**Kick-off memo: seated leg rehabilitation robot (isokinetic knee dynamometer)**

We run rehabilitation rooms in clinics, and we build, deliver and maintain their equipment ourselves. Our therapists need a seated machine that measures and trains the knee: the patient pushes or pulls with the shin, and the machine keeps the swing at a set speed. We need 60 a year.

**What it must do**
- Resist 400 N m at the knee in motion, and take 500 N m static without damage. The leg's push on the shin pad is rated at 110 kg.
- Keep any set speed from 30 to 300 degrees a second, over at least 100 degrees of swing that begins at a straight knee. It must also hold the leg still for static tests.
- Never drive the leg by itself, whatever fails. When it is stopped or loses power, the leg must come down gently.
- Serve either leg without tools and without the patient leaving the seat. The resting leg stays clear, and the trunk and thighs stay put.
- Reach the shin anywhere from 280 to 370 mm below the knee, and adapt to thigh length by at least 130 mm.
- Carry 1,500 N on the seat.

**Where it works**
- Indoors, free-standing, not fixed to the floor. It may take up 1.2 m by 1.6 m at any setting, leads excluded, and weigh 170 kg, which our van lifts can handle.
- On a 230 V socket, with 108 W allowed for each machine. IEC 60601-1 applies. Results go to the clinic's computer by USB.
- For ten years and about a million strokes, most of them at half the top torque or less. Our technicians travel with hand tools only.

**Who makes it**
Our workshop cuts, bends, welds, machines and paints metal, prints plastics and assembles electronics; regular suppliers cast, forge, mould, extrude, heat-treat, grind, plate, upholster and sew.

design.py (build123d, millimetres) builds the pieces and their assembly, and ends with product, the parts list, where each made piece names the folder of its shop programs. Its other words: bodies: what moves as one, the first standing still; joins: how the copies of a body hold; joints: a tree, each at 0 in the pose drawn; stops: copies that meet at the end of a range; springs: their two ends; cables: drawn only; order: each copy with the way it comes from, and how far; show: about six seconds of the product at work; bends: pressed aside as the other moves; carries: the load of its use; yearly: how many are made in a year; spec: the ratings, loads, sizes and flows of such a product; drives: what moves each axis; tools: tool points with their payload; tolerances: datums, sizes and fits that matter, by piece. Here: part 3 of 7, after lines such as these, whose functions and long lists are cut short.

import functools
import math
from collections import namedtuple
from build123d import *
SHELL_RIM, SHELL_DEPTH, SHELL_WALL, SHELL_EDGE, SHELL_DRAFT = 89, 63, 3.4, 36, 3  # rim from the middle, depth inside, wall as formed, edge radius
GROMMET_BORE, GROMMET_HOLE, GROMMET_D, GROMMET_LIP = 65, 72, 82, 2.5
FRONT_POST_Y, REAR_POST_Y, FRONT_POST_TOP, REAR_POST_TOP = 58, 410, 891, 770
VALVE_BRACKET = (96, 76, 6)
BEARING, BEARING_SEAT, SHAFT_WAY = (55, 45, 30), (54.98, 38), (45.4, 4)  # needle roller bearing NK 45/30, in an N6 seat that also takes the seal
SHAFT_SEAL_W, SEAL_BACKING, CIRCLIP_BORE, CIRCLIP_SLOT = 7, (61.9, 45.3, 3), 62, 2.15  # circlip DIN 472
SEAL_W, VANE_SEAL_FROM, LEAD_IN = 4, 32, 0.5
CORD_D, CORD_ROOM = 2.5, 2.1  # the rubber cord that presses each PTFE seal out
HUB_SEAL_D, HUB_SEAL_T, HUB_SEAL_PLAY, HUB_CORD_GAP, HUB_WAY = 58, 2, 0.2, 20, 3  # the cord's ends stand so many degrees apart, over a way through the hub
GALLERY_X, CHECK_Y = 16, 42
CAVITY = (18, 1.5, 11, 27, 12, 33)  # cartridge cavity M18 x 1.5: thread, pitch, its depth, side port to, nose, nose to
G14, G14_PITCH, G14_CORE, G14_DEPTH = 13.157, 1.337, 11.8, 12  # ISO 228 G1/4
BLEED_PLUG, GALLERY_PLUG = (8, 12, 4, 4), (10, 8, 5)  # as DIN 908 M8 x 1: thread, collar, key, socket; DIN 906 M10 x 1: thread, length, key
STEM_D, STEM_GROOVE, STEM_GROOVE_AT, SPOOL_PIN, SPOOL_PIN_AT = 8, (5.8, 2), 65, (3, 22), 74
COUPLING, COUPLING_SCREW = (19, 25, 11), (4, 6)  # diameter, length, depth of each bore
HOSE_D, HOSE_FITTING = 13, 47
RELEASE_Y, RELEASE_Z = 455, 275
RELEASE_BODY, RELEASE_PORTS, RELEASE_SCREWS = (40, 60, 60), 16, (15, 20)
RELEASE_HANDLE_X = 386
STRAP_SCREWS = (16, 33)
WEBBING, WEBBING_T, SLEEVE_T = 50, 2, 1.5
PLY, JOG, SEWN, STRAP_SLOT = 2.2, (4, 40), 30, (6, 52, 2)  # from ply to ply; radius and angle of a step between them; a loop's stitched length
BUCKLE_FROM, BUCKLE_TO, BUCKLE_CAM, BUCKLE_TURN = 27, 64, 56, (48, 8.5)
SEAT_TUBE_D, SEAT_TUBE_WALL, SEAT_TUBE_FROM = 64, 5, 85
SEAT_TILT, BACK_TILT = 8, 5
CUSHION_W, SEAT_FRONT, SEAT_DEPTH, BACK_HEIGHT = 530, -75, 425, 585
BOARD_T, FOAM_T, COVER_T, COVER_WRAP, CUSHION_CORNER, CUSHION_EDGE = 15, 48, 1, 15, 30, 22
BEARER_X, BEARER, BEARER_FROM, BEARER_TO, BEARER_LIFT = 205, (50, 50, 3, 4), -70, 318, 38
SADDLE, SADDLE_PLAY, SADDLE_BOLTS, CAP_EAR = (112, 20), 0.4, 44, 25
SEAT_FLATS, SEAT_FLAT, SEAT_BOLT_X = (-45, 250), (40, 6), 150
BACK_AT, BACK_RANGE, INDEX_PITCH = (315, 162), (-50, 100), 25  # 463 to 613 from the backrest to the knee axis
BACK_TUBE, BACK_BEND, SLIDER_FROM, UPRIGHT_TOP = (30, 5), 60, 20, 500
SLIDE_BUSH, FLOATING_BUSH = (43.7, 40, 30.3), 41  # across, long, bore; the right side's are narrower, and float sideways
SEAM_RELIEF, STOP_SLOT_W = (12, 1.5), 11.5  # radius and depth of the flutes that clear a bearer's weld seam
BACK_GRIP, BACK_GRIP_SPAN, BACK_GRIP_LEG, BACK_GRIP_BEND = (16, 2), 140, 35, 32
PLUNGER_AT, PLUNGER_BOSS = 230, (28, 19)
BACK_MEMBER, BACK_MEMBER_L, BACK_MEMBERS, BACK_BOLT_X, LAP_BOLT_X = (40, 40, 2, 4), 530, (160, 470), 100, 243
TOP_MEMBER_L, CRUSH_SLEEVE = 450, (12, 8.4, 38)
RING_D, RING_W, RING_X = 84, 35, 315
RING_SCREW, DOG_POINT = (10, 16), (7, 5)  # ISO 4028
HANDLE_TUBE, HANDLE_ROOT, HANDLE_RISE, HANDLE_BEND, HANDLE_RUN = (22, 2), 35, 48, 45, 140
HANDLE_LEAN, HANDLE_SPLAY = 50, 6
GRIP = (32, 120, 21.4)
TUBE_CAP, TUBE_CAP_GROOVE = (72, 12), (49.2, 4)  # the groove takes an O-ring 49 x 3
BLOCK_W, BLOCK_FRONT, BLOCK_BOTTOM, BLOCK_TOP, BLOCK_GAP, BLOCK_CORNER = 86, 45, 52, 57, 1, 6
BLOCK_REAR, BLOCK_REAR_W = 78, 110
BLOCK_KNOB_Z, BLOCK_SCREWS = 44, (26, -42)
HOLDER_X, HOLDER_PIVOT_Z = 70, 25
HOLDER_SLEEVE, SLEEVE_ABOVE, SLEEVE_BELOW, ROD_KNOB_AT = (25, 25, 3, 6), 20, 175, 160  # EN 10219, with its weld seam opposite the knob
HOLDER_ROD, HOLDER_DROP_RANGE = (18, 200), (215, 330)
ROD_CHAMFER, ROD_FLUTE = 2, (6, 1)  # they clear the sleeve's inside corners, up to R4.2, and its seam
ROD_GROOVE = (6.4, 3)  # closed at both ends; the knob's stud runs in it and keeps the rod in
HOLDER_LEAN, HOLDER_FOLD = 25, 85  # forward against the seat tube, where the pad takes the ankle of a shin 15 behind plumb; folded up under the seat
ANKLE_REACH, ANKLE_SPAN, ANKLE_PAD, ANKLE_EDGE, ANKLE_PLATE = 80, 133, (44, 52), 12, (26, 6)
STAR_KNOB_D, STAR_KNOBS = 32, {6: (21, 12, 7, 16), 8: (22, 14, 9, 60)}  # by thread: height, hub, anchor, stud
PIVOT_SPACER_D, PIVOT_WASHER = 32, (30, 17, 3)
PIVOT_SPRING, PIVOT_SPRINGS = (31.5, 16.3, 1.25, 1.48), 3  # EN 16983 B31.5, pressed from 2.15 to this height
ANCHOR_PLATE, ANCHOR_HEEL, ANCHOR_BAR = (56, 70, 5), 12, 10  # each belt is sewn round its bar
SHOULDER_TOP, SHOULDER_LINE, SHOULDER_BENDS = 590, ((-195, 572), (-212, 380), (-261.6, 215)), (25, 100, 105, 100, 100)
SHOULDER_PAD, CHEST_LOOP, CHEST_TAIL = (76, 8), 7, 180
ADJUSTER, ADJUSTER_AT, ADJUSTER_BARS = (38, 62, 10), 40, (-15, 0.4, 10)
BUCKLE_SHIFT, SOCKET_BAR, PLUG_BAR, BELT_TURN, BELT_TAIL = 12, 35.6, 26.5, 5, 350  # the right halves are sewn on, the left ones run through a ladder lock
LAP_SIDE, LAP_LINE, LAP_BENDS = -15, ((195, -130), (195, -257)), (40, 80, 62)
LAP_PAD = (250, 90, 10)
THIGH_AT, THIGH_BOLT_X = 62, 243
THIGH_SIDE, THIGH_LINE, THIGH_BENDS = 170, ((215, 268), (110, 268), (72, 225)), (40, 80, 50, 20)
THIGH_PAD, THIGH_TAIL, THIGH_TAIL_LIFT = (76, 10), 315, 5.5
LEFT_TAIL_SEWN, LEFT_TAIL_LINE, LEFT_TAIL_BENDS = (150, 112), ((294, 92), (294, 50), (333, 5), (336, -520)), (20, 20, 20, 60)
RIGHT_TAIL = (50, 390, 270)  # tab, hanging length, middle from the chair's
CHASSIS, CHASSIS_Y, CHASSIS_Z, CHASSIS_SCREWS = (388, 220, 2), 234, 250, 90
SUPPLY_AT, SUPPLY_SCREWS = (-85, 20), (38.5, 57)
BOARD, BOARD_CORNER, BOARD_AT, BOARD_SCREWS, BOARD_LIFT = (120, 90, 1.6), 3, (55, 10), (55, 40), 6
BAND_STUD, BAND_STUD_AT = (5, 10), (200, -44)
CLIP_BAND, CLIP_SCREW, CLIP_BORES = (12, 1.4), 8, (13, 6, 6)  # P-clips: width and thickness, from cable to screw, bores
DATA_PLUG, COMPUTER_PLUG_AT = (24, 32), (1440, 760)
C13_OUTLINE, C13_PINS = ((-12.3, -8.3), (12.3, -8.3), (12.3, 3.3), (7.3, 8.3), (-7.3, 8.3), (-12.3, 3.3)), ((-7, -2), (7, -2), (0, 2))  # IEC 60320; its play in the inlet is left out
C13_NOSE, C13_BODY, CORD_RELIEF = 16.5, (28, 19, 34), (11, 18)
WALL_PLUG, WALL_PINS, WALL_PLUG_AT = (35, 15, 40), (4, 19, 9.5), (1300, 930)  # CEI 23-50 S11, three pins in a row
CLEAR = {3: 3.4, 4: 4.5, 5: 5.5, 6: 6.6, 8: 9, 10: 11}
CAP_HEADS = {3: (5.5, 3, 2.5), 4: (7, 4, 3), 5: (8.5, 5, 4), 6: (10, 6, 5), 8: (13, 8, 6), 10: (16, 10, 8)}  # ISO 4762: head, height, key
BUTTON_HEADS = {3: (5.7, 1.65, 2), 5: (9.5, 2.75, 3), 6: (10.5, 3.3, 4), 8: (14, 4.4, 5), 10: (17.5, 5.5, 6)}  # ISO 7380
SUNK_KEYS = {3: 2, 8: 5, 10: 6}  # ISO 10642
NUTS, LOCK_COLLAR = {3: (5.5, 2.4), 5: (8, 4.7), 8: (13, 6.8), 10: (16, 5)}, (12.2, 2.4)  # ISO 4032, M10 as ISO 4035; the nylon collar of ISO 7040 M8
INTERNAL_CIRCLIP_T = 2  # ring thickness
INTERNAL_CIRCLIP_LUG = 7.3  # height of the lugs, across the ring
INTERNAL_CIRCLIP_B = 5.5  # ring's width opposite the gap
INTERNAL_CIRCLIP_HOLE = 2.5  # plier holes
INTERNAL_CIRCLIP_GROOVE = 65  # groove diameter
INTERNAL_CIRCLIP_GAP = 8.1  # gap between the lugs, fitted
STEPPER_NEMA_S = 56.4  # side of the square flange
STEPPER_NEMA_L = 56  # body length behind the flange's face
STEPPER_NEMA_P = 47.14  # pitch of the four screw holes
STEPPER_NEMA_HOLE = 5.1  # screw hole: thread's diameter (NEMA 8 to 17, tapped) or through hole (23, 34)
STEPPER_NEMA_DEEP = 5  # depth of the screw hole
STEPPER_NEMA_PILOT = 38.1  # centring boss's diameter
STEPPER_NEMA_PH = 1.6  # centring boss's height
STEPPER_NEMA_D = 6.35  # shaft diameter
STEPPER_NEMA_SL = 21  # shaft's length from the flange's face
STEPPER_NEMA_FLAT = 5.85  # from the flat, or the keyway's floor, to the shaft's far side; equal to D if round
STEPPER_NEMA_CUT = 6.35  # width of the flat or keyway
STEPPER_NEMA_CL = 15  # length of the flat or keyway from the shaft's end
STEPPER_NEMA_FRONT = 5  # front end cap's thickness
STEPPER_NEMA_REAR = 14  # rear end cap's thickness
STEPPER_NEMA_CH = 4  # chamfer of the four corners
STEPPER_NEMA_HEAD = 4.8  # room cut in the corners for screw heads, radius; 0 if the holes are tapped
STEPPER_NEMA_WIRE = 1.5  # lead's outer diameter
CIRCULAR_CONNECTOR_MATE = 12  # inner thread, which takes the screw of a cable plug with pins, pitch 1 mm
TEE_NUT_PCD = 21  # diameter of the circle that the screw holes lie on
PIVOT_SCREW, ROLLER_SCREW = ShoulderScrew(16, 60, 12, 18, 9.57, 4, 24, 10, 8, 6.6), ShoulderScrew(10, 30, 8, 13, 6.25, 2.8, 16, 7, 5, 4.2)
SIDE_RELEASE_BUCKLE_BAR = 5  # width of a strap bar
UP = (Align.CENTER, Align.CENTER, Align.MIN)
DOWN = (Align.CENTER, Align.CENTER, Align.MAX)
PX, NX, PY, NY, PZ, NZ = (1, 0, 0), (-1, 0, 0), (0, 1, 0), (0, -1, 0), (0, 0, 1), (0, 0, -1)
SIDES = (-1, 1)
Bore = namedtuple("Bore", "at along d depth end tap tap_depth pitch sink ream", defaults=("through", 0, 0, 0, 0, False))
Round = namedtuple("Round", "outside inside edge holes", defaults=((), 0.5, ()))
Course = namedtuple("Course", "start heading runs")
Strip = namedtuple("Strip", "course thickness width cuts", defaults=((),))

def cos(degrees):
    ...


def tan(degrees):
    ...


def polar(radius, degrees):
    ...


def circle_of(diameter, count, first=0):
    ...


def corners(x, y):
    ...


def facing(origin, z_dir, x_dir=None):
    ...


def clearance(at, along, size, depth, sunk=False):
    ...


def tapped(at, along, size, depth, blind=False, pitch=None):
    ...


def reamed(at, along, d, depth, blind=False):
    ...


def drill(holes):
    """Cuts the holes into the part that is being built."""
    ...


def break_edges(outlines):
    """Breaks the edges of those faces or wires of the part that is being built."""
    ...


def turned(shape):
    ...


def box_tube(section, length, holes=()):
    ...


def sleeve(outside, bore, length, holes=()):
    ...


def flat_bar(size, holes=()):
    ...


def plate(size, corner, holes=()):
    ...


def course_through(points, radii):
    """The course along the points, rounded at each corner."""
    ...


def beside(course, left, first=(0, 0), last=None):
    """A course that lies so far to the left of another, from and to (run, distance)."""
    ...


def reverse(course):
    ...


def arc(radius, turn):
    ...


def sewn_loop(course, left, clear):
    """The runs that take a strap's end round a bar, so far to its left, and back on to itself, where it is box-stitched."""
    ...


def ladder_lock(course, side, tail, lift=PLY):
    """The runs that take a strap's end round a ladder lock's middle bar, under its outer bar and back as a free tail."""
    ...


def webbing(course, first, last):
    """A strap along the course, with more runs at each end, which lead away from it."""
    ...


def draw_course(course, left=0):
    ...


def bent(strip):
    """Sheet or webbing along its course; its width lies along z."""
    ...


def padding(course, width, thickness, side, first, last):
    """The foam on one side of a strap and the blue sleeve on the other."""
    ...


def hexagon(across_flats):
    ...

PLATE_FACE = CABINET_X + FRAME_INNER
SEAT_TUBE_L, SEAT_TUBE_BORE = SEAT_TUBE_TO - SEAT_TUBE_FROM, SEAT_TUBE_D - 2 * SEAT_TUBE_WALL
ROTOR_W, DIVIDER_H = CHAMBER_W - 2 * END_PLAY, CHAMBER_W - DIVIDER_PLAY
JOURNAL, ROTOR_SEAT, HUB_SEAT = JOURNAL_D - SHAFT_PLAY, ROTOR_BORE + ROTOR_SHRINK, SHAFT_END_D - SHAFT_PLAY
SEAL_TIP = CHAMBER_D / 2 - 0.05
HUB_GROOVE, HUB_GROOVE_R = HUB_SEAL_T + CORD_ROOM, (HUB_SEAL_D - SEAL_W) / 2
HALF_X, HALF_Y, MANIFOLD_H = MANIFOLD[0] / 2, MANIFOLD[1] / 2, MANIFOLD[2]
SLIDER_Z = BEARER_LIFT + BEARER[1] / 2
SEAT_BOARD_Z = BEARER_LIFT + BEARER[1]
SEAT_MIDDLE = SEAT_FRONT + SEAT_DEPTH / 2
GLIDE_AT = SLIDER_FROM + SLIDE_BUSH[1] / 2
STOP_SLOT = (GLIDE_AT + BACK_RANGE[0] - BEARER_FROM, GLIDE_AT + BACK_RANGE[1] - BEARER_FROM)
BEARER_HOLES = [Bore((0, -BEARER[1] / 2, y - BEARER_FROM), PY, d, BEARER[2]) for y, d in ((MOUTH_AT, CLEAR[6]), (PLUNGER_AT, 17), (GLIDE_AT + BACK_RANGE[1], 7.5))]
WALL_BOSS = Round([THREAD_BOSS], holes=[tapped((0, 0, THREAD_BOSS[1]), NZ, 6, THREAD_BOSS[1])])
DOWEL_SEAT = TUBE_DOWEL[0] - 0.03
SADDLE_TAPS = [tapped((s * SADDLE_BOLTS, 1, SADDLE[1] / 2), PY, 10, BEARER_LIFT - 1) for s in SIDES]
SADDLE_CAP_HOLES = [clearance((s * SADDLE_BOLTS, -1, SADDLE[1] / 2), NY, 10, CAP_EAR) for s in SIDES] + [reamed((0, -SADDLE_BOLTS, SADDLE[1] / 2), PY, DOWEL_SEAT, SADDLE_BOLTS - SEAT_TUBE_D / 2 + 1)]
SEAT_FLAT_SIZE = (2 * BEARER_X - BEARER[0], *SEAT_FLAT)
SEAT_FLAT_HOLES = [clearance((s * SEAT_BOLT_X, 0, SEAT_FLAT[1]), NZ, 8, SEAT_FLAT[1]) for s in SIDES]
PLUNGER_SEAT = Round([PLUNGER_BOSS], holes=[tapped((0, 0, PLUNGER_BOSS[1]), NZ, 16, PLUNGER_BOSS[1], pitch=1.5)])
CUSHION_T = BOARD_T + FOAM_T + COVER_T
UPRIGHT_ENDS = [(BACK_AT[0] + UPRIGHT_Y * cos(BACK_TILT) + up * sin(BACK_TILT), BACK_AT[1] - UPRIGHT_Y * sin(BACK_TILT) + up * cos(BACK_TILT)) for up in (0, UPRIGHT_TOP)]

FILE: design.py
BACK_TUBE_COURSE = course_through([(0, 0), (UPRIGHT_ENDS[0][0] - (UPRIGHT_ENDS[0][1] - SLIDER_Z) * tan(BACK_TILT) - SLIDER_FROM, 0), (UPRIGHT_ENDS[1][0] - SLIDER_FROM, UPRIGHT_ENDS[1][1] - SLIDER_Z)], [BACK_BEND])
BACK_TUBE_HOLES = [Bore((GLIDE_AT - SLIDER_FROM, BACK_TUBE[0] / 2, 0), NY, 8, BACK_TUBE[0]),
                   *[Bore((PLUNGER_AT - shift - SLIDER_FROM, -BACK_TUBE[0] / 2, 0), PY, 8.2, BACK_TUBE[1] + 2) for shift in range(BACK_RANGE[0], BACK_RANGE[1] + 1, INDEX_PITCH)]]
BUSH_HOLES = [Bore((0, SLIDE_BUSH[0] / 2, SLIDE_BUSH[1] / 2), NY, 8, SLIDE_BUSH[0])]
TOP_MEMBER_HOLES, BACK_MEMBER_HOLES = ([Bore((0, BACK_MEMBER[1] / 2, length / 2 + s * BACK_BOLT_X), NY, d, depth) for d, depth in ((CLEAR[8], BACK_MEMBER[1]), (CRUSH_SLEEVE[0] + 0.2, BACK_MEMBER[2])) for s in SIDES]
                                       for length in (TOP_MEMBER_L, BACK_MEMBER_L))
BACK_MEMBER_HOLES += [clearance((0, BACK_MEMBER[1] / 2, BACK_MEMBER_L / 2 + s * LAP_BOLT_X), NY, 8, BACK_MEMBER[2]) for s in SIDES]
SEAT_NUTS = [(s * SEAT_BOLT_X, y - SEAT_MIDDLE) for y in SEAT_FLATS for s in SIDES] + [(s * THIGH_BOLT_X, THIGH_AT - SEAT_MIDDLE) for s in SIDES]
BACK_NUTS = [(s * BACK_BOLT_X, z - BACK_HEIGHT / 2) for z in BACK_MEMBERS for s in SIDES]
BACK_GRIP_COURSE = Course((0, 0), 0, [(BACK_GRIP_LEG, 0), arc(BACK_GRIP_BEND, 90), (BACK_GRIP_SPAN - 2 * BACK_GRIP_BEND, 0), arc(BACK_GRIP_BEND, 90), (BACK_GRIP_LEG, 0)])
HANDLE_COURSE = Course((0, 0), 0, [(HANDLE_RISE, 0), (HANDLE_BEND * math.radians(90 - HANDLE_LEAN), 90 - HANDLE_LEAN), (HANDLE_RUN, 0)])
RING = Round([(RING_D, RING_W)], [(SEAT_TUBE_D + 0.3, RING_W)], 1.5, [
    Bore((*polar(RING_D / 2, 90 - HANDLE_LEAN), RING_W / 2), (*polar(-1, 90 - HANDLE_LEAN), 0), HANDLE_TUBE[0] + 0.2, RING_D / 2 - HANDLE_ROOT, "flat"),
    tapped((0, -RING_D / 2, RING_W / 2), PY, 10, (RING_D - SEAT_TUBE_D) / 2 + 0.5)])
CAP_PLUG = SEAT_TUBE_BORE - 0.6
END_CAP = Round([(CAP_PLUG, 5), (*TUBE_CAP_GROOVE, "groove"), (CAP_PLUG, 4), TUBE_CAP], edge=2)


def make_seat_bearer():
    with BuildPart() as bearer:
        add(box_tube(BEARER, BEARER_TO - BEARER_FROM, BEARER_HOLES))
        break_edges(bearer.faces().filter_by(Axis.Z))
        with BuildSketch(Plane(origin=(0, BEARER[1] / 2, (STOP_SLOT[0] + STOP_SLOT[1]) / 2), x_dir=PZ, z_dir=NY)):
            SlotOverall(STOP_SLOT[1] - STOP_SLOT[0] + 8, STOP_SLOT_W)  # its ends stop the backrest
        extrude(amount=BEARER[2], mode=Mode.SUBTRACT)
        break_edges(bearer.faces().sort_by(Axis.Y)[-1].inner_wires())
    return bearer.part


def make_saddle():
    with BuildPart() as saddle:
        with BuildSketch():
            with Locations((0, 1)):
                Rectangle(SADDLE[0], BEARER_LIFT - 1, align=(Align.CENTER, Align.MIN))
            with Locations((0, -SADDLE_PLAY / 2)):
                Circle((SEAT_TUBE_D + SADDLE_PLAY) / 2, mode=Mode.SUBTRACT)
        extrude(amount=SADDLE[1])
        drill(SADDLE_TAPS)
    return saddle.part


def make_saddle_cap():
    with BuildPart() as cap:
        with BuildSketch():
            Circle(SADDLE_BOLTS)
            with Locations((0, -1)):
                Rectangle(SADDLE[0], CAP_EAR, align=(Align.CENTER, Align.MAX))
                Rectangle(SADDLE[0], SADDLE[0], align=(Align.CENTER, Align.MIN), mode=Mode.SUBTRACT)
            Circle(SEAT_TUBE_D / 2, mode=Mode.SUBTRACT)
        extrude(amount=SADDLE[1])
        drill(SADDLE_CAP_HOLES)
    return cap.part


def make_seat_flat():
    return flat_bar(SEAT_FLAT_SIZE, SEAT_FLAT_HOLES)


def make_plunger_boss():
    return turned(PLUNGER_SEAT)


def make_thread_boss():
    return turned(WALL_BOSS)


def bent_tube(course, size, holes=()):
    with BuildPart() as tube:
        with BuildLine() as path:
            draw_course(course)
        with BuildSketch(Plane.YZ):
            Circle(size[0] / 2)
            Circle(size[0] / 2 - size[1], mode=Mode.SUBTRACT)
        sweep(path=path.line)
        drill(holes)
    return tube.part


def make_back_tube():
    return bent_tube(BACK_TUBE_COURSE, BACK_TUBE, BACK_TUBE_HOLES)


def bush_outline(wide):
    across, (radius, depth) = SLIDE_BUSH[0], SEAM_RELIEF
    with BuildSketch() as outline:
        RectangleRounded(wide, across, 3)
        with Locations(*[place for s in SIDES for place in ((s * (wide / 2 + radius - depth), 0), (0, s * (across / 2 + radius - depth)))]):
            Circle(radius, mode=Mode.SUBTRACT)
    return outline.sketch


def bush(wide):
    with BuildPart() as piece:
        extrude(bush_outline(wide), amount=SLIDE_BUSH[1])
        drill([Bore((0, 0, 0), PZ, SLIDE_BUSH[2], SLIDE_BUSH[1]), *BUSH_HOLES])
    return piece.part


def make_slide_bush():
    return bush(SLIDE_BUSH[0])


def make_floating_bush():
    return bush(FLOATING_BUSH)


def make_back_grip():
    """The backrest is slid by it: low down and midway between the slides."""
    return bent_tube(BACK_GRIP_COURSE, BACK_GRIP)


def make_back_member():
    return box_tube(BACK_MEMBER, BACK_MEMBER_L, BACK_MEMBER_HOLES)


def make_top_member():
    return box_tube(BACK_MEMBER, TOP_MEMBER_L, TOP_MEMBER_HOLES)


def cushion_outline(length, inset):
    with BuildSketch() as outline:
        RectangleRounded(CUSHION_W - 2 * inset, length - 2 * inset, CUSHION_CORNER + COVER_T - inset)
    return outline.sketch


def cushion_body(length, inset, height):
    with BuildPart() as body:
        extrude(cushion_outline(length, inset), amount=height)
        fillet(body.faces().sort_by(Axis.Z)[-1].edges(), CUSHION_EDGE + COVER_T - inset)
    return body.part


def nut_screws(nuts):
    return [(x + u, y + v) for x, y in nuts for u, v in circle_of(TEE_NUT_PCD, 3, 180 * (x > 0))]


def board_holes(nuts):
    return [*[Bore((x, y, BOARD_T), NZ, 10.5, BOARD_T) for x, y in nuts], *[Bore((x, y, BOARD_T), NZ, 2.5, 11.5, "point") for x, y in nut_screws(nuts)]]


def cushion_board(length, nuts):
    """Rebated underneath, so that the cover's stapled edge lies flush."""
    with BuildPart() as board:
        extrude(Pos(0, 0, COVER_T) * cushion_outline(length, COVER_T), amount=BOARD_T - COVER_T)
        extrude(cushion_outline(length, COVER_T + COVER_WRAP), amount=COVER_T)
        drill(board_holes(nuts))
    return board.part


def cushion_cover(length):
    with BuildPart() as cover:
        add(cushion_body(length, 0, CUSHION_T))
        add(Pos(0, 0, COVER_T) * cushion_body(length, COVER_T, CUSHION_T - 2 * COVER_T), mode=Mode.SUBTRACT)
        extrude(cushion_outline(length, COVER_T + COVER_WRAP), amount=COVER_T, mode=Mode.SUBTRACT)
    return cover.part


def make_seat_board():
    return cushion_board(SEAT_DEPTH, SEAT_NUTS)


def make_seat_foam():
    return cushion_body(SEAT_DEPTH, COVER_T, FOAM_T)


def make_seat_cover():
    return cushion_cover(SEAT_DEPTH)


def make_back_board():
    return cushion_board(BACK_HEIGHT, BACK_NUTS)


def make_back_foam():
    return cushion_body(BACK_HEIGHT, COVER_T, FOAM_T)


def make_back_cover():
    return cushion_cover(BACK_HEIGHT)


def make_handle_ring():
    return turned(RING)


def make_handle():
    return bent_tube(HANDLE_COURSE, HANDLE_TUBE)


def make_tube_cap():
    return turned(END_CAP)


# ======== Ankle holders

PIVOT_Y = (SEAT_TUBE_D + HOLDER_SLEEVE[0]) / 2 / cos(HOLDER_LEAN) + HOLDER_PIVOT_Z * tan(HOLDER_LEAN)
BLOCK_SCREW_PLACES = [(BLOCK_SCREWS[1], s * BLOCK_SCREWS[0]) for s in SIDES]
BLOCK_SCREW_SEAT = 25
SPACER_L = HOLDER_X - HOLDER_SLEEVE[0] / 2 - BLOCK_REAR_W / 2
SPRINGS_FROM = SPACER_L + HOLDER_SLEEVE[0] + PIVOT_WASHER[2]
PIVOT_SUNK = PIVOT_SCREW.length - SPRINGS_FROM - PIVOT_SPRINGS * PIVOT_SPRING[3]  # the shoulder is carried so deep in the block
FRONT_BLOCK_HOLES = [*[clearance((-BLOCK_FRONT, y, z), PX, 8, BLOCK_FRONT - BLOCK_GAP) for y, z in BLOCK_SCREW_PLACES + [(BLOCK_KNOB_Z, 0)]],
                     *[Bore((-BLOCK_FRONT, y, z), PX, 14, BLOCK_FRONT - BLOCK_SCREW_SEAT, "flat") for y, z in BLOCK_SCREW_PLACES]]
REAR_BLOCK_HOLES = [*[tapped((BLOCK_GAP, y, z), PX, 8, 16, blind=True) for y, z in BLOCK_SCREW_PLACES + [(BLOCK_KNOB_Z, 0)]],
                    *[tapped((PIVOT_Y, HOLDER_PIVOT_Z, s * BLOCK_REAR_W / 2), (0, 0, -s), PIVOT_SCREW.m, PIVOT_SUNK + PIVOT_SCREW.thread + 3, blind=True) for s in SIDES],
                    *[Bore((PIVOT_Y, HOLDER_PIVOT_Z, s * BLOCK_REAR_W / 2), (0, 0, -s), PIVOT_SCREW.d, PIVOT_SUNK, "flat") for s in SIDES],
                    reamed((SEAT_TUBE_D / 2 - 1, 0, 0), PX, DOWEL_SEAT, BLOCK_REAR - SEAT_TUBE_D / 2 + 1)]
PIVOT_SPACER = (PIVOT_SPACER_D, PIVOT_SCREW.d + 0.2, SPACER_L)
GROOVE_ENDS = [drop - ANKLE_PLATE[1] / 2 - ROD_KNOB_AT for drop in HOLDER_DROP_RANGE]
SLEEVE_HOLES = [reamed((HOLDER_SLEEVE[0] / 2, 0, SLEEVE_BELOW), NX, PIVOT_SCREW.d + 0.1, HOLDER_SLEEVE[0]), clearance((-HOLDER_SLEEVE[0] / 2, 0, SLEEVE_BELOW - ROD_KNOB_AT), PX, 6, HOLDER_SLEEVE[2])]

def clamp_half(side, depth, width, holes):
    """Half of the block on the seat tube; z runs along the tube."""
    with BuildPart() as half:
        with BuildSketch() as outline:
            Polygon(*[(side * x, y) for x, y in ((BLOCK_GAP, -BLOCK_BOTTOM), (depth, -BLOCK_BOTTOM), (depth, BLOCK_TOP), (BLOCK_GAP, BLOCK_TOP))][::side], align=None)
            fillet(outline.vertices().sort_by(Axis.X, reverse=side > 0)[:2], BLOCK_CORNER / 2)
            Circle(SEAT_TUBE_D / 2, mode=Mode.SUBTRACT)
        extrude(amount=width / 2, both=True)
        drill(holes)
    return half.part


def make_front_clamp():
    return clamp_half(-1, BLOCK_FRONT, BLOCK_W, FRONT_BLOCK_HOLES)


def make_rear_clamp():
    return clamp_half(1, BLOCK_REAR, BLOCK_REAR_W, REAR_BLOCK_HOLES)


def make_pivot_spacer():
    return sleeve(*PIVOT_SPACER)


def make_holder_sleeve():
    return box_tube(HOLDER_SLEEVE, SLEEVE_ABOVE + SLEEVE_BELOW, SLEEVE_HOLES)


def rod_groove():
    with BuildSketch(Plane(origin=(-HOLDER_ROD[0] / 2, 0, sum(GROOVE_ENDS) / 2), x_dir=PZ, z_dir=PX)) as groove:
        SlotOverall(GROOVE_ENDS[1] - GROOVE_ENDS[0] + 6, ROD_GROOVE[0])
    return groove.sketch


def make_holder_rod():
    with BuildPart() as rod:
        Box(HOLDER_ROD[0], HOLDER_ROD[0], HOLDER_ROD[1], align=UP)
        chamfer(rod.edges().filter_by(Axis.Z), ROD_CHAMFER)
        with Locations((HOLDER_ROD[0] / 2, 0, 0)):
            Box(2 * ROD_FLUTE[1], ROD_FLUTE[0], HOLDER_ROD[1], align=UP, mode=Mode.SUBTRACT)
        extrude(rod_groove(), amount=ROD_GROOVE[1], mode=Mode.SUBTRACT)
    return rod.part


def hook(width, start, end, outer, inner):
    """An L that reaches forward from the rod, then out in front of the ankle."""
    half = width / 2
    with BuildSketch() as outline:
        Polygon((-half, start), (half, start), (half, ANKLE_REACH - half), (end, ANKLE_REACH - half), (end, ANKLE_REACH + half), (-half, ANKLE_REACH + half), align=None)
        bend = outline.vertices().sort_by_distance((half, ANKLE_REACH - half, 0))
        fillet(bend[1:], outer)
        fillet(outline.vertices().sort_by_distance((half, ANKLE_REACH - half, 0))[0], inner)
    return outline.sketch


def make_ankle_plate():
    with BuildPart() as piece:
        extrude(hook(ANKLE_PLATE[0], -ANKLE_PLATE[0] / 2, ANKLE_SPAN - 13, 4, 10), amount=ANKLE_PLATE[1] / 2, both=True)
    return piece.part


def ankle_pad_body():
    with BuildPart() as body:
        extrude(hook(ANKLE_PAD[0], 16, ANKLE_SPAN, ANKLE_EDGE + 3, 10), amount=ANKLE_PAD[1] / 2, both=True)
        fillet([edge for face in body.faces().filter_by(Axis.Z) for edge in face.edges()], ANKLE_EDGE)
    return body.part


def make_ankle_pad():
    with BuildPart() as pad:
        add(ankle_pad_body())
        add(make_ankle_plate(), mode=Mode.SUBTRACT)
    return pad.part


# ======== Harness, as it lies round the patient

MEMBER_BACK = CUSHION_T + BACK_MEMBER[0]
ANCHOR_BAR_FROM = ANCHOR_PLATE[0] - ANCHOR_HEEL - ANCHOR_BAR  # from the bolt
BELT_LOOP, SHOULDER_LOOP = ANCHOR_BAR + WEBBING_T, ANCHOR_PLATE[2] + WEBBING_T
LAP_X, THIGH_X = (x + ANCHOR_BAR_FROM - WEBBING_T / 2 for x in (LAP_BOLT_X, THIGH_BOLT_X))
LAP_Y, THIGH_Z = LAP_LINE[-1][1], THIGH_LINE[-1][1]
# Each shoulder strap is sewn to its adjuster; a chest strap, which slides along the lap belt by a loop, is drawn tight through that.
SHOULDER_Y = MEMBER_BACK + SHOULDER_LOOP - WEBBING_T / 2
SHOULDER_COURSE = course_through([(SHOULDER_Y, BACK_MEMBERS[1] + ANCHOR_BAR_FROM), (SHOULDER_Y, SHOULDER_TOP), (-10, SHOULDER_TOP), *SHOULDER_LINE, (SHOULDER_LINE[-1][0], BACK_MEMBERS[0] - WEBBING / 2)], SHOULDER_BENDS)
UPPER_COURSE, CHEST_COURSE = beside(SHOULDER_COURSE, 0, last=(8, ADJUSTER_AT + ADJUSTER_BARS[0] + 1)), beside(SHOULDER_COURSE, 0, (8, ADJUSTER_AT))
SHOULDER_STRAP = webbing(UPPER_COURSE, sewn_loop(reverse(UPPER_COURSE), -SHOULDER_LOOP, ANCHOR_BAR + 1), sewn_loop(UPPER_COURSE, -2 * BELT_TURN, 4))
CHEST_STRAP = webbing(CHEST_COURSE, ladder_lock(reverse(CHEST_COURSE), 1, CHEST_TAIL), sewn_loop(CHEST_COURSE, CHEST_LOOP, WEBBING + 1))
SHOULDER_FOAM, SHOULDER_SLEEVE = padding(SHOULDER_COURSE, *SHOULDER_PAD, 1, (4, 15), (6, SHOULDER_COURSE.runs[6][0] - 5))


def lap_course(bar):
    return course_through([(LAP_X, MEMBER_BACK + ANCHOR_PLATE[2]), (LAP_X, LAP_SIDE), *LAP_LINE, (bar, LAP_Y)], LAP_BENDS)


def thigh_course(bar):
    return course_through([(THIGH_X, SEAT_BOARD_Z - ANCHOR_PLATE[2]), (THIGH_X, THIGH_SIDE), *THIGH_LINE, (bar, THIGH_Z)], THIGH_BENDS)


def belt_halves(course_to, outside, *tail):
    """The half that is sewn to the buckle's socket, and the one that runs through its plug; outside: the side away from the patient."""
    fixed, running = course_to(SOCKET_BAR), course_to(PLUG_BAR)
    anchored = sewn_loop(reverse(fixed), -outside * BELT_LOOP, ANCHOR_PLATE[2] + 1)
    return webbing(fixed, anchored, sewn_loop(fixed, outside * 2 * BELT_TURN, 4)), webbing(running, anchored, ladder_lock(running, outside, *tail))


LAP_BELTS, THIGH_BELTS = belt_halves(lap_course, 1, BELT_TAIL), belt_halves(thigh_course, -1, THIGH_TAIL, THIGH_TAIL_LIFT)
THIGH_FOAM, THIGH_SLEEVE = padding(thigh_course(SOCKET_BAR), *THIGH_PAD, 1, (2, 10), (5, 15))
LEFT_TAIL = Strip(course_through([*[(THIGH_X + THIGH_TAIL_LIFT + WEBBING_T, z) for z in LEFT_TAIL_SEWN], *LEFT_TAIL_LINE], LEFT_TAIL_BENDS), WEBBING_T, WEBBING)
RIGHT_TAIL_STRIP = Strip(Course((RIGHT_TAIL[0] / 2, 0), 180, [(RIGHT_TAIL[0], 0), arc(5, 90 + SEAT_TILT), (RIGHT_TAIL[1], 0)]), WEBBING_T, WEBBING)


def make_anchor_plate():
    """Its bolt is its origin."""
    with BuildPart() as piece:
        with BuildSketch():
            with Locations((ANCHOR_PLATE[0] / 2 - ANCHOR_HEEL, 0)):
                RectangleRounded(*ANCHOR_PLATE[:2], 8)
            with Locations((ANCHOR_BAR_FROM - STRAP_SLOT[0] / 2, 0)):
                RectangleRounded(*STRAP_SLOT, mode=Mode.SUBTRACT)
        extrude(amount=ANCHOR_PLATE[2])
        drill([clearance((0, 0, 0), PZ, 8, ANCHOR_PLATE[2])])
    return piece.part


def make_shoulder_strap():
    return bent(SHOULDER_STRAP)


def make_chest_strap():
    return bent(CHEST_STRAP)


def make_shoulder_pad():
    return bent(SHOULDER_FOAM)


def make_shoulder_sleeve():
    return bent(SHOULDER_SLEEVE)


def make_lap_belt():
    return bent(LAP_BELTS[0])


def make_running_lap_belt():
    return bent(LAP_BELTS[1])


def make_lap_pad():
    return plate(LAP_PAD, 20)


def make_thigh_belt():
    return bent(THIGH_BELTS[0])


def make_running_thigh_belt():
    return bent(THIGH_BELTS[1])


def make_thigh_pad():
    return bent(THIGH_FOAM)


def make_thigh_sleeve():
    return bent(THIGH_SLEEVE)


def make_left_belt_tail():
    return bent(LEFT_TAIL)


def make_right_belt_tail():
    return bent(RIGHT_TAIL_STRIP)


# ======== Electrics

SUPPLY_PLACES = [(SUPPLY_AT[0] + x, SUPPLY_AT[1] + y) for x, y in corners(*SUPPLY_SCREWS)]
BOARD_PLACES = [(BOARD_AT[0] + x, BOARD_AT[1] + y) for x, y in corners(*BOARD_SCREWS)]
STANDOFF_HOLES = [Bore((x, y, 0), PZ, 4.2, CHASSIS[2]) for x, y in BOARD_PLACES]
CHASSIS_PLACES = corners((REAR_POST_Y - FRONT_POST_Y) / 2, CHASSIS_SCREWS)


def make_chassis():
    """Stands between the oil and the electrics."""
    t = CHASSIS[2]
    return plate(CHASSIS, 6, [*[Bore((x, y, 0), PZ, 7, t) for x, y in CHASSIS_PLACES], *[clearance((x, y, 0), PZ, 3, t) for x, y in SUPPLY_PLACES], *STANDOFF_HOLES])


def make_control_board():
    return plate(BOARD, BOARD_CORNER, [Bore((x, y, 0), PZ, 3.2, BOARD[2]) for x, y in corners(*BOARD_SCREWS)])


# ======== Standard parts and bought units


@functools.cache
def cap_screw(d, length):
    head, high, key = CAP_HEADS[d]
    with BuildPart() as screw:
        Cylinder(head / 2, high, align=UP)
        chamfer(screw.faces().sort_by(Axis.Z)[-1].edges(), d / 10)
        Cylinder(d / 2, length, align=DOWN)
        extrude(Pos(0, 0, high) * hexagon(key), amount=-0.55 * high, mode=Mode.SUBTRACT)
    return screw.part


@functools.cache
def button_screw(d, length):
    head, high, key = BUTTON_HEADS[d]
    with BuildPart() as screw:
        with BuildSketch(Plane.XZ):
            with BuildLine():
                Polyline((0.65 * key, high), (0, high), (0, -length), (d / 2, -length), (d / 2, 0), (head / 2, 0), (head / 2, 0.15 * high))
                RadiusArc((head / 2, 0.15 * high), (0.65 * key, high), -0.6 * head)
            make_face()
        revolve(axis=Axis.Z)
        extrude(Pos(0, 0, high) * hexagon(key), amount=-0.6 * high, mode=Mode.SUBTRACT)
    return screw.part


@functools.cache
def sunk_screw(d, length):
    with BuildPart() as screw:
        Cylinder(d / 2, length, align=DOWN)
        Cone(d / 2, 1.12 * d, 0.62 * d, align=DOWN)
        extrude(hexagon(SUNK_KEYS[d]), amount=-0.44 * d, mode=Mode.SUBTRACT)
    return screw.part


@functools.cache
def tapping_screw(d, length):
    with BuildPart() as screw:
        Cylinder(0.95 * d, 0.8 * d, align=UP)
        fillet(screw.faces().sort_by(Axis.Z)[-1].edges(), 0.4 * d)
        Cylinder(d / 2, length - 0.8 * d, align=DOWN)
        with Locations((0, 0, -length)):
            Cone(0.1 * d, d / 2, 0.8 * d, align=UP)
        with Locations((0, 0, 0.8 * d)):
            for turn in (0, 90):
                Box(d, 0.2 * d, 0.4 * d, rotation=(0, 0, turn), align=DOWN, mode=Mode.SUBTRACT)
    return screw.part


def wood_screw(d, length):
    with BuildPart() as screw:
        Cylinder(d / 2, length - 1.2 * d, align=DOWN)
        Cone(d / 2, d, d / 2, align=DOWN)
        with Locations((0, 0, -length)):
            Cone(0.05 * d, d / 2, 1.2 * d, align=UP)
        for turn in (0, 90):
            Box(d, 0.2 * d, 0.4 * d, rotation=(0, 0, turn), align=DOWN, mode=Mode.SUBTRACT)
    return screw.part


@functools.cache
def set_screw(d, length):
    with BuildPart() as screw:
        Cylinder(d / 2, length, align=DOWN)
        chamfer(screw.faces().sort_by(Axis.Z)[0].edges(), 0.6)
        extrude(hexagon(d / 2), amount=-d / 2, mode=Mode.SUBTRACT)
    return screw.part


def make_ring_set_screw():
    with BuildPart() as screw:
        add(set_screw(RING_SCREW[0], RING_SCREW[1] - DOG_POINT[1]))
        with Locations((0, 0, -RING_SCREW[1])):
            Cylinder(DOG_POINT[0] / 2, DOG_POINT[1], align=UP)
    return screw.part


@functools.cache
def nut(d):
    with BuildPart() as piece:
        extrude(hexagon(NUTS[d][0]), amount=NUTS[d][1])
        Cylinder(d / 2, NUTS[d][1], align=UP, mode=Mode.SUBTRACT)
    return piece.part


def make_lock_nut():
    with BuildPart() as piece:
        add(nut(8))
        add(Pos(0, 0, NUTS[8][1]) * sleeve(LOCK_COLLAR[0], 8, LOCK_COLLAR[1]))
        fillet(piece.faces().sort_by(Axis.Z)[-1].outer_wire().edges(), 0.9)
    return piece.part


@functools.cache
def pin(d, length, align=UP):
    with BuildPart() as piece:
        Cylinder(d / 2, length, align=align)
        chamfer(piece.edges().filter_by(GeomType.CIRCLE), min(0.6, d / 10))
    return piece.part


@functools.cache
def o_ring(bore, cord):
    with BuildPart() as ring:
        Torus((bore + cord) / 2, cord / 2)
    return ring.part


@functools.cache
def washer(outside, bore, thickness):
    return sleeve(outside, bore, thickness)


def make_vane_cord():
    """Lies under the vane's seal, along both faces and over the tip."""
    inset = SEAL_W + CORD_ROOM / 2
    reach, half = SEAL_TIP - VANE_SEAL_FROM - inset, ROTOR_W / 2 - inset
    with BuildPart() as cord:
        with BuildLine() as path:
            draw_course(course_through([(0, -half), (reach, -half), (reach, half), (0, half)], (2, 2)))
        with BuildSketch(Plane.YZ):
            with Locations((-half, 0)):
                Circle(CORD_D / 2)
        sweep(path=path.line)
    return cord.part


def make_hub_cord():
    """Lies under a hub seal, with its gap on x."""
    with BuildPart() as cord:
        with BuildSketch(Plane.XZ.rotated((0, 0, HUB_CORD_GAP / 2))):
            with Locations((HUB_GROOVE_R, 0)):
                Circle(CORD_D / 2)
        revolve(axis=Axis.Z, revolution_arc=360 - HUB_CORD_GAP)
    return cord.part


def make_divider_cord():
    with BuildPart() as cord:
        Cylinder(CORD_D / 2, DIVIDER_H)
    return cord.part


def clip_centre(bore):
    return -CLIP_SCREW - bore / 2, CLIP_BAND[1] + bore / 2


def cable_clip(bore):
    """A P-clip, drawn shut, with its screw on the origin; the cable runs along y."""
    (width, t), (x, z) = CLIP_BAND, clip_centre(bore)
    with BuildPart() as clip:
        with BuildSketch(Plane.XZ):
            Polygon((x, 0), (width / 2, 0), (width / 2, 2 * t), (x, 2 * t), align=None)
            with Locations((x, z)):
                Circle(z)
                Circle(bore / 2, mode=Mode.SUBTRACT)
        extrude(amount=width / 2, both=True)
        drill([Bore((0, 0, 0), PZ, 5.3, 2 * t)])
    return clip.part


def parallel_key(size):
    with BuildPart() as key:
        with BuildSketch():
            SlotOverall(*size[:2])
        extrude(amount=size[2])
    return key.part


def make_insert():
    with BuildPart() as insert:
        Cylinder(3, 6, align=DOWN)
        Cylinder(2.5, 6, align=DOWN, mode=Mode.SUBTRACT)
    return insert.part


def make_clinch_nut():
    with BuildPart() as piece:
        Cylinder(4.35, 2, align=UP)
        Cylinder(3.2, 0.9, align=DOWN)
        Cylinder(2.5, 6, mode=Mode.SUBTRACT)
    return piece.part


def make_earth_stud():
    with BuildPart() as stud:
        Cylinder(BAND_STUD[0] / 2, BAND_STUD[1], align=UP)
        chamfer(stud.edges().sort_by(Axis.Z)[-1], 0.6)
    return stud.part


COUPLING_SEATS = [(STEM_D / 2, COUPLING[2] / 2), (STEPPER_NEMA_FLAT - STEPPER_NEMA_D / 2, COUPLING[1] - COUPLING[2] / 2)]  # where each set screw bears


def make_coupling():
    """A beam coupling, from the spool's stem to the motor's shaft; its helical cut is left out"""
    d, length, depth = COUPLING
    with BuildPart() as coupling:
        Cylinder(d / 2, length, align=UP)
        chamfer(coupling.edges().filter_by(GeomType.CIRCLE), 0.5)
        drill([Bore((0, 0, 0), PZ, STEM_D, length - depth), Bore((0, 0, length), NZ, STEPPER_NEMA_D, depth), *[Bore((0, 0, z), PY, COUPLING_SCREW[0], d) for _, z in COUPLING_SEATS]])
    return coupling.part


def make_gallery_plug():
    with BuildPart() as plug:
        Cylinder(GALLERY_PLUG[0] / 2, GALLERY_PLUG[1], align=DOWN)
        chamfer(plug.edges().group_by(Axis.Z)[0], 0.7)
        extrude(hexagon(GALLERY_PLUG[2]), amount=-4, mode=Mode.SUBTRACT)
    return plug.part


def make_bleed_plug():
    d, collar, key, socket = BLEED_PLUG
    with BuildPart() as plug:
        Cylinder(d / 2, 8, align=DOWN)
        chamfer(plug.edges().group_by(Axis.Z)[0], 0.7)
        add(Pos(0, 0, -1.5) * sleeve(d + 2, d - 1.6, 1.5), mode=Mode.SUBTRACT)
        Cylinder(collar / 2, 3, align=UP)
        chamfer(plug.edges().group_by(Axis.Z)[-1], 0.5)
        extrude(Pos(0, 0, 3) * hexagon(key), amount=-socket, mode=Mode.SUBTRACT)
    return plug.part


@functools.cache
def disc_spring(outside, bore, thickness, height):
    with BuildPart() as spring:
        with BuildSketch(Plane.XZ):
            Polygon((bore / 2, height - thickness), (outside / 2, 0), (outside / 2, thickness), (bore / 2, height), align=None)
        revolve(axis=Axis.Z)
    return spring.part


def make_grommet():
    with BuildPart() as grommet:
        with Locations((0, 0, -GROMMET_LIP)):
            Cylinder(GROMMET_D / 2, SHELL_WALL + 2 * GROMMET_LIP, align=UP)
        fillet(grommet.edges().filter_by(GeomType.CIRCLE), 2)
        add(sleeve(GROMMET_D + 2, GROMMET_HOLE, SHELL_WALL), mode=Mode.SUBTRACT)
        Cylinder(GROMMET_BORE / 2, 20, mode=Mode.SUBTRACT)
    return grommet.part


def square_plug(section):
    wide, high, wall, corner = section
    with BuildPart() as plug:
        with BuildSketch():
            RectangleRounded(wide, high, corner)
        extrude(amount=4)
        with BuildSketch():
            RectangleRounded(wide - 2 * wall + 0.06, high - 2 * wall + 0.06, corner - wall + 1)
            Rectangle(wide - 2 * wall - 4, high - 2 * wall - 4, mode=Mode.SUBTRACT)
        extrude(amount=-8)
    return plug.part


def make_round_plug():
    with BuildPart() as plug:
        Cylinder(BACK_TUBE[0] / 2, 4, align=UP)
        fillet(plug.faces().sort_by(Axis.Z)[-1].edges(), 2)
        Cylinder(BACK_TUBE[0] / 2 - BACK_TUBE[1] + 0.04, 14, align=DOWN)
    return plug.part


def make_grip():
    with BuildPart() as grip:
        with Locations((0, 0, 5)):
            Cylinder(GRIP[0] / 2, GRIP[1], align=DOWN)
        fillet(grip.edges().filter_by(GeomType.CIRCLE), 3)
        Cylinder(GRIP[2] / 2, GRIP[1], align=DOWN, mode=Mode.SUBTRACT)
    return grip.part


def make_cam_buckle():
    """Its base lies on z = 0 and its screws on x = 0; the strap comes in from +x under the cam."""
    start, end, cam = (z - STRAP_SCREWS[1] for z in (BUCKLE_FROM, BUCKLE_TO, BUCKLE_CAM))
    with BuildPart() as buckle:
        with BuildSketch(Plane.XZ) as cheek:
            Polygon((start, 0), (end, 0), (end, 16), (cam - 11, 16), (start, 7), align=None)
            fillet(cheek.vertices().group_by(Axis.Y)[-1], 5)
        extrude(amount=WEBBING / 2 + 4, both=True)
        with Locations((0, 0, 2)):
            Box(100, WEBBING + 2, 20, align=UP, mode=Mode.SUBTRACT)
        with Locations((cam, 0, 2 + WEBBING_T + 5.5)):  # the cam bites into the webbing
            Cylinder(6, WEBBING + 4, rotation=(90, 0, 0))
        with Locations((cam + 8, 0, 2 + WEBBING_T + 9)):
            Box(22, WEBBING - 8, 3, rotation=(0, -5, 0))  # the thumb lever
        drill(clearance((0, s * STRAP_SCREWS[0], 0), PZ, 5, 2) for s in SIDES)
    return buckle.part


def make_strap_adjuster():
    """A ladder lock: the running strap turns about the origin and leaves along +x."""
    length, width, height = ADJUSTER
    with BuildPart() as adjuster:
        with BuildSketch():
            with Locations(((ADJUSTER_BARS[0] + ADJUSTER_BARS[-1]) / 2, 0)):
                RectangleRounded(length, width, 4)
                Rectangle(length, STRAP_SLOT[1], mode=Mode.SUBTRACT)
        extrude(amount=height)
        with Locations(*[(x, 0, height / 2) for x in ADJUSTER_BARS]):
            Box(SIDE_RELEASE_BUCKLE_BAR, STRAP_SLOT[1], height / 2)
    return adjuster.part


def screw_in(inside, across_flats, outside=(), bore=0):
    """A unit that seats on z = 0: rows of (diameter, depth) below, a hexagon, and rows of (diameter, height) above."""
    with BuildPart() as unit:
        for d, depth in inside:
            Cylinder(d / 2, depth, align=DOWN)
        extrude(hexagon(across_flats), amount=7)
        z = 7
        for d, height in outside:
            with Locations((0, 0, z)):
                Cylinder(d / 2, height, align=UP)
            z += height
        if bore:
            Cylinder(bore / 2, 4 * z, mode=Mode.SUBTRACT)
    return unit.part


CARTRIDGE = [(CAVITY[0], CAVITY[2] - 1), (13, CAVITY[3]), (CAVITY[4], CAVITY[5] - 0.5)]
STUD = [(G14, G14_DEPTH - 1)]


def make_check_valve():
    return screw_in(CARTRIDGE, 22)


def make_relief_valve():
    return screw_in(CARTRIDGE, 22, [(19, 28), (14, 5), (8, 12)])


def make_bypass_valve():
    return screw_in(CARTRIDGE, 22, [(13, 10), (34, 42), (19, 8)])


def make_magnetic_plug():
    return screw_in(STUD + [(8, G14_DEPTH + 2)], 19)


def make_fill_coupling():
    return screw_in(STUD, 19, [(16, 14), (19, 16)])


def make_pressure_sensor():
    return screw_in(STUD, 19, [(19, 35), (12, 10)])


def make_compensator():
    return screw_in(STUD, 19, [(16, 8), (44, 110), (20, 5)])


def make_temperature_probe():
    return screw_in([(6, 8)], 10, [(6, 12)])


def make_hose_fitting():
    with BuildPart() as fitting:
        add(screw_in(STUD, 19, [(13, 3), (19, 12), (17, HOSE_FITTING - 22)], 6))
        with Locations((0, 0, HOSE_FITTING)):
            Cylinder(HOSE_D / 2, 20, align=DOWN, mode=Mode.SUBTRACT)
    return fitting.part


def hose(side):
    """From the manifold's port down and back to the release valve; its start is the origin."""
    start = MANIFOLD_AT * Pos(side * GALLERY_X, 0, -MANIFOLD_H - HOSE_FITTING + 20)
    end = Vector(RELEASE_FACE - 22, RELEASE_Y - RELEASE_BODY[1] / 2 - HOSE_FITTING + 20, RELEASE_Z + side * RELEASE_PORTS) - start.position
    with BuildPart() as piece:
        with BuildLine() as path:
            Line((0, 0, 0), (0, 0, -25))
            Spline((0, 0, -25), end - Vector(0, 25, 0), tangents=(NZ, PY), tangent_scalars=(1.2, 1.2))
            Line(end - Vector(0, 25, 0), end)
        with BuildSketch():
            Circle(HOSE_D / 2)
            Circle(3.2, mode=Mode.SUBTRACT)
        sweep(path=path.line)
    return piece.part


RELEASE_FACE = PLATE_FACE - VALVE_BRACKET[2]
RELEASE_STEM = RELEASE_HANDLE_X - RELEASE_FACE
RELEASE_TAPS = [Bore((RELEASE_SCREWS[0], s * RELEASE_SCREWS[1], 0), NZ, 5, 12) for s in SIDES] + [Bore((-RELEASE_BODY[1] / 2, s * RELEASE_PORTS, -22), PX, G14, G14_DEPTH) for s in SIDES]


def make_release_body():
    with BuildPart() as body:
        Box(RELEASE_BODY[1], RELEASE_BODY[2], RELEASE_BODY[0], align=DOWN)
        drill([*RELEASE_TAPS, Bore((0, 0, 0), NZ, 16.05, 30)])
    return body.part


def make_release_stem():
    with BuildPart() as stem:
        with Locations((0, 0, -30)):
            Cylinder(8, 30 + RELEASE_STEM, align=UP)
        with Locations((0, 0, RELEASE_STEM)):
            Box(9, 9, 13, align=UP)
        drill([Bore((0, 0, RELEASE_STEM + 13), NZ, 5, 11)])
    return stem.part


def make_release_handle():
    with BuildPart() as handle:
        Cylinder(11, 17, align=UP)
        with BuildSketch(Plane.XY.offset(6)):
            SlotCenterPoint((0, -20), (0, 0), 14)
        extrude(amount=11)
        Box(9.05, 9.05, 13.5, align=UP, mode=Mode.SUBTRACT)
        drill([clearance((0, 0, 0), PZ, 5, 17)])
    return handle.part


def make_data_plug():
    """Moulded on the computer lead, which leaves along +x."""
    with BuildPart() as plug:
        add(sleeve(CIRCULAR_CONNECTOR_MATE, 8.7, 8))
        with Locations((0, 0, 8)):
            Cylinder(9, 26, align=UP)
        fillet(plug.faces().sort_by(Axis.Z)[-1].edges(), 4)
        with Locations(facing((0, 0, DATA_PLUG[0]), PX)):
            Cylinder(7.5, DATA_PLUG[1], align=UP)
    return plug.part


def make_computer_plug():
    with BuildPart() as plug:
        Box(38, 18, 12, align=(Align.MIN, Align.CENTER, Align.MIN))
        fillet(plug.edges().filter_by(Axis.X), 3)
        with Locations((38, 0, 6)):
            Box(12, 12, 4.5, align=(Align.MIN, Align.CENTER, Align.CENTER))  # USB type A
    return plug.part


def make_mains_connector():
    """Its nose stands on z = 0, and the cord leaves along +z."""
    with BuildPart() as plug:
        with BuildSketch():
            Polygon(*C13_OUTLINE, align=None)
            with Locations(*C13_PINS):
                Rectangle(1.9, 4, mode=Mode.SUBTRACT)  # the contacts grip the inlet's pins
        extrude(amount=C13_NOSE)
        with BuildSketch(Plane.XY.offset(C13_NOSE)):
            RectangleRounded(*C13_BODY[:2], 4)
        extrude(amount=C13_BODY[2], taper=4)
        with Locations((0, 0, C13_NOSE + C13_BODY[2])):
            Cylinder(CORD_RELIEF[0] / 2, CORD_RELIEF[1], align=UP)
    return plug.part


def make_wall_plug():
    """It lies on z = 0, and the cord leaves along -x."""
    width, height, length = WALL_PLUG
    with BuildPart() as plug:
        with BuildSketch(Plane(facing((0, 0, height / 2), PX, PY))):
            SlotOverall(width, height)
        extrude(amount=length)
        with Locations(*[facing((length, k * WALL_PINS[2], height / 2), PX) for k in (-1, 0, 1)]):
            Cylinder(WALL_PINS[0] / 2, WALL_PINS[1], align=UP)
    return plug.part


def star_knob(thread):
    """DIN 6336; the hub's face lies on z = 0."""
    high, hub, anchor, _ = STAR_KNOBS[thread]
    with BuildPart() as knob:
        with BuildSketch(Plane.XY.offset(10)) as star:
            Circle(STAR_KNOB_D / 2)
            with PolarLocations(STAR_KNOB_D * 0.56, 7):
                Circle(STAR_KNOB_D * 0.15, mode=Mode.SUBTRACT)
            fillet(star.vertices(), 2)
        extrude(amount=high - 10)
        with Locations((0, 0, high - STAR_KNOB_D * 0.9)):
            Sphere(STAR_KNOB_D * 0.9, mode=Mode.INTERSECT)
        Cylinder(hub / 2, 10, align=UP)
        Cylinder(anchor / 2, 13, align=UP, mode=Mode.SUBTRACT)
    return knob.part


def star_knob_stud(thread):
    _, _, anchor, length = STAR_KNOBS[thread]
    with BuildPart() as stud:
        Cylinder(anchor / 2, 13, align=UP)
        Cylinder(thread / 2, length, align=DOWN)
        chamfer(stud.edges().sort_by(Axis.Z)[0], 0.6)
    return stud.part


def make_internal_circlip_ring():
    outer = INTERNAL_CIRCLIP_GROOVE / 2  # it presses on the groove's floor
    reach, across = outer - INTERNAL_CIRCLIP_LUG + INTERNAL_CIRCLIP_HOLE, INTERNAL_CIRCLIP_GAP / 2 + INTERNAL_CIRCLIP_HOLE  # a plier hole from the middle of the ring, and of the gap
    turn = math.asin(across / reach)
    with BuildPart() as ring:
        with BuildSketch() as flat:
            Circle(outer + INTERNAL_CIRCLIP_B)
            with Locations((0, -0.2 * INTERNAL_CIRCLIP_B)):
                Circle(outer - 0.8 * INTERNAL_CIRCLIP_B, mode=Mode.SUBTRACT)  # off centre: the ring thins towards its lugs
            with Locations(Location((0, 0, 0), (0, 0, math.degrees(turn)))):
                with Locations((-INTERNAL_CIRCLIP_GAP / 4, -outer)):
                    Rectangle(2 * INTERNAL_CIRCLIP_HOLE + INTERNAL_CIRCLIP_GAP / 2, 2 * INTERNAL_CIRCLIP_LUG)
            mirror(about=Plane.YZ)
            Circle(outer, mode=Mode.INTERSECT)
            Rectangle(INTERNAL_CIRCLIP_GAP, 2 * outer, align=(Align.CENTER, Align.MAX), mode=Mode.SUBTRACT)
            fillet(flat.vertices(), 0.2 * INTERNAL_CIRCLIP_B)
            with Locations(*[(side * across, -reach * math.cos(turn)) for side in (-1, 1)]):
                Circle(INTERNAL_CIRCLIP_HOLE / 2, mode=Mode.SUBTRACT)  # for the pliers
        extrude(amount=INTERNAL_CIRCLIP_T)
    return ring.part


def make_needle_bearing():
    """Outer ring, cage and needles as one sleeve"""
    return turned(Round([BEARING[::2]], [BEARING[1:]], 0.3))


def make_shaft_seal():
    """Its heel lies on z = 0."""
    r, w, h = JOURNAL / 2 - 0.02, (BEARING[0] - JOURNAL) / 2 + 0.02, SHAFT_SEAL_W
    m = r + w / 2
    with BuildPart() as seal:
        with BuildSketch(Plane.XZ):  # heel, outer lip, the open U, inner lip; the flanks stand back behind the lips
            Polygon((m, 0.55 * h), (m - 0.2 * w, h), (r + 0.12 * w, h), (r, 0.82 * h), (r + 0.05 * w, 0.4 * h), (r + 0.02 * w, 0.06 * h), (r + 0.07 * w, 0),
                    (r + 0.93 * w, 0), (r + 0.98 * w, 0.06 * h), (r + 0.95 * w, 0.4 * h), (r + w, 0.82 * h), (r + 0.88 * w, h), (m + 0.2 * w, h), align=None)
        revolve(axis=Axis.Z)
    return seal.part


def stepper_nema_helper(top, tall):
    """A length of the body behind the flange, with room for the screw heads."""
    with BuildPart() as block:
        with Locations((0, 0, top - tall / 2)):
            Box(STEPPER_NEMA_S, STEPPER_NEMA_S, tall)
        chamfer(block.edges().filter_by(Axis.Z), STEPPER_NEMA_CH)
        if STEPPER_NEMA_HEAD:
            for a in (45, 135, 225, 315):
                with Locations(Location((0, 0, 0), (0, 0, a)) * Location((STEPPER_NEMA_P * 0.7071, 0, top - tall / 2))):
                    Cylinder(STEPPER_NEMA_HEAD, tall, mode=Mode.SUBTRACT)
                    Box(STEPPER_NEMA_S, 2 * STEPPER_NEMA_HEAD, tall, align=(Align.MIN, Align.CENTER, Align.CENTER), mode=Mode.SUBTRACT)
    return block.part


def make_stepper_nema_caps():
    with BuildPart() as caps:
        with Locations((0, 0, -STEPPER_NEMA_FRONT / 2)):
            Box(STEPPER_NEMA_S, STEPPER_NEMA_S, STEPPER_NEMA_FRONT)
        chamfer(caps.edges().filter_by(Axis.Z), STEPPER_NEMA_CH)
        with Locations((0, 0, STEPPER_NEMA_PH / 2)):
            Cylinder(STEPPER_NEMA_PILOT / 2, STEPPER_NEMA_PH)
        with Locations((0, 0, STEPPER_NEMA_PH)):
            Hole(STEPPER_NEMA_D / 2 + 0.1, STEPPER_NEMA_PH + STEPPER_NEMA_FRONT - 1)
            CounterBoreHole(STEPPER_NEMA_D / 2 + 0.1, STEPPER_NEMA_D * 0.9, 0.6, STEPPER_NEMA_PH + 1)  # shallow recess in front of the bearing
        with Locations(*[(x, y, 0) for x in (-STEPPER_NEMA_P / 2, STEPPER_NEMA_P / 2) for y in (-STEPPER_NEMA_P / 2, STEPPER_NEMA_P / 2)]):
            Hole(STEPPER_NEMA_HOLE / 2, STEPPER_NEMA_DEEP)
        add(stepper_nema_helper(STEPPER_NEMA_REAR - STEPPER_NEMA_L, STEPPER_NEMA_REAR))
        with Locations((0, -STEPPER_NEMA_S / 2, STEPPER_NEMA_REAR * 0.6 - STEPPER_NEMA_L)):
            Box(4 * STEPPER_NEMA_WIRE + 1.5, 4, STEPPER_NEMA_WIRE + 1.5, mode=Mode.SUBTRACT)  # where the leads come out
        if not STEPPER_NEMA_HEAD:
            with Locations(*[(x, y, -STEPPER_NEMA_L + 0.6) for x in (-STEPPER_NEMA_P / 2, STEPPER_NEMA_P / 2) for y in (-STEPPER_NEMA_P / 2, STEPPER_NEMA_P / 2)]):
                Cylinder((STEPPER_NEMA_S - STEPPER_NEMA_P) / 4, 1.2, mode=Mode.SUBTRACT)  # the case screws' heads lie in these
    return caps.part


def make_stepper_nema_stator():
    return stepper_nema_helper(-STEPPER_NEMA_FRONT, STEPPER_NEMA_L - STEPPER_NEMA_FRONT - STEPPER_NEMA_REAR)

def make_stepper_nema_shaft():
    low = 1.2 - STEPPER_NEMA_FRONT
    with BuildPart() as shaft:
        with Locations((0, 0, (STEPPER_NEMA_SL + low) / 2)):
            Cylinder(STEPPER_NEMA_D / 2, STEPPER_NEMA_SL - low)
        chamfer(shaft.edges().group_by(Axis.Z)[-1], 0.06 * STEPPER_NEMA_D)
        if STEPPER_NEMA_FLAT < STEPPER_NEMA_D:
            with Locations((0, STEPPER_NEMA_FLAT - STEPPER_NEMA_D / 2, STEPPER_NEMA_SL - STEPPER_NEMA_CL / 2)):
                Box(STEPPER_NEMA_CUT, STEPPER_NEMA_D, STEPPER_NEMA_CL, align=(Align.CENTER, Align.MIN, Align.CENTER), mode=Mode.SUBTRACT)
    return shaft.part


def make_stepper_nema_leads():
    with BuildPart() as leads:  # the first 12 mm of about 300
        with Locations(*[Location((k * STEPPER_NEMA_WIRE * 1.05, -STEPPER_NEMA_S / 2 - 5, STEPPER_NEMA_REAR * 0.6 - STEPPER_NEMA_L), (90, 0, 0)) for k in (-1.5, -0.5, 0.5, 1.5)]):
            Cylinder(STEPPER_NEMA_WIRE / 2, 14)
    return leads.part
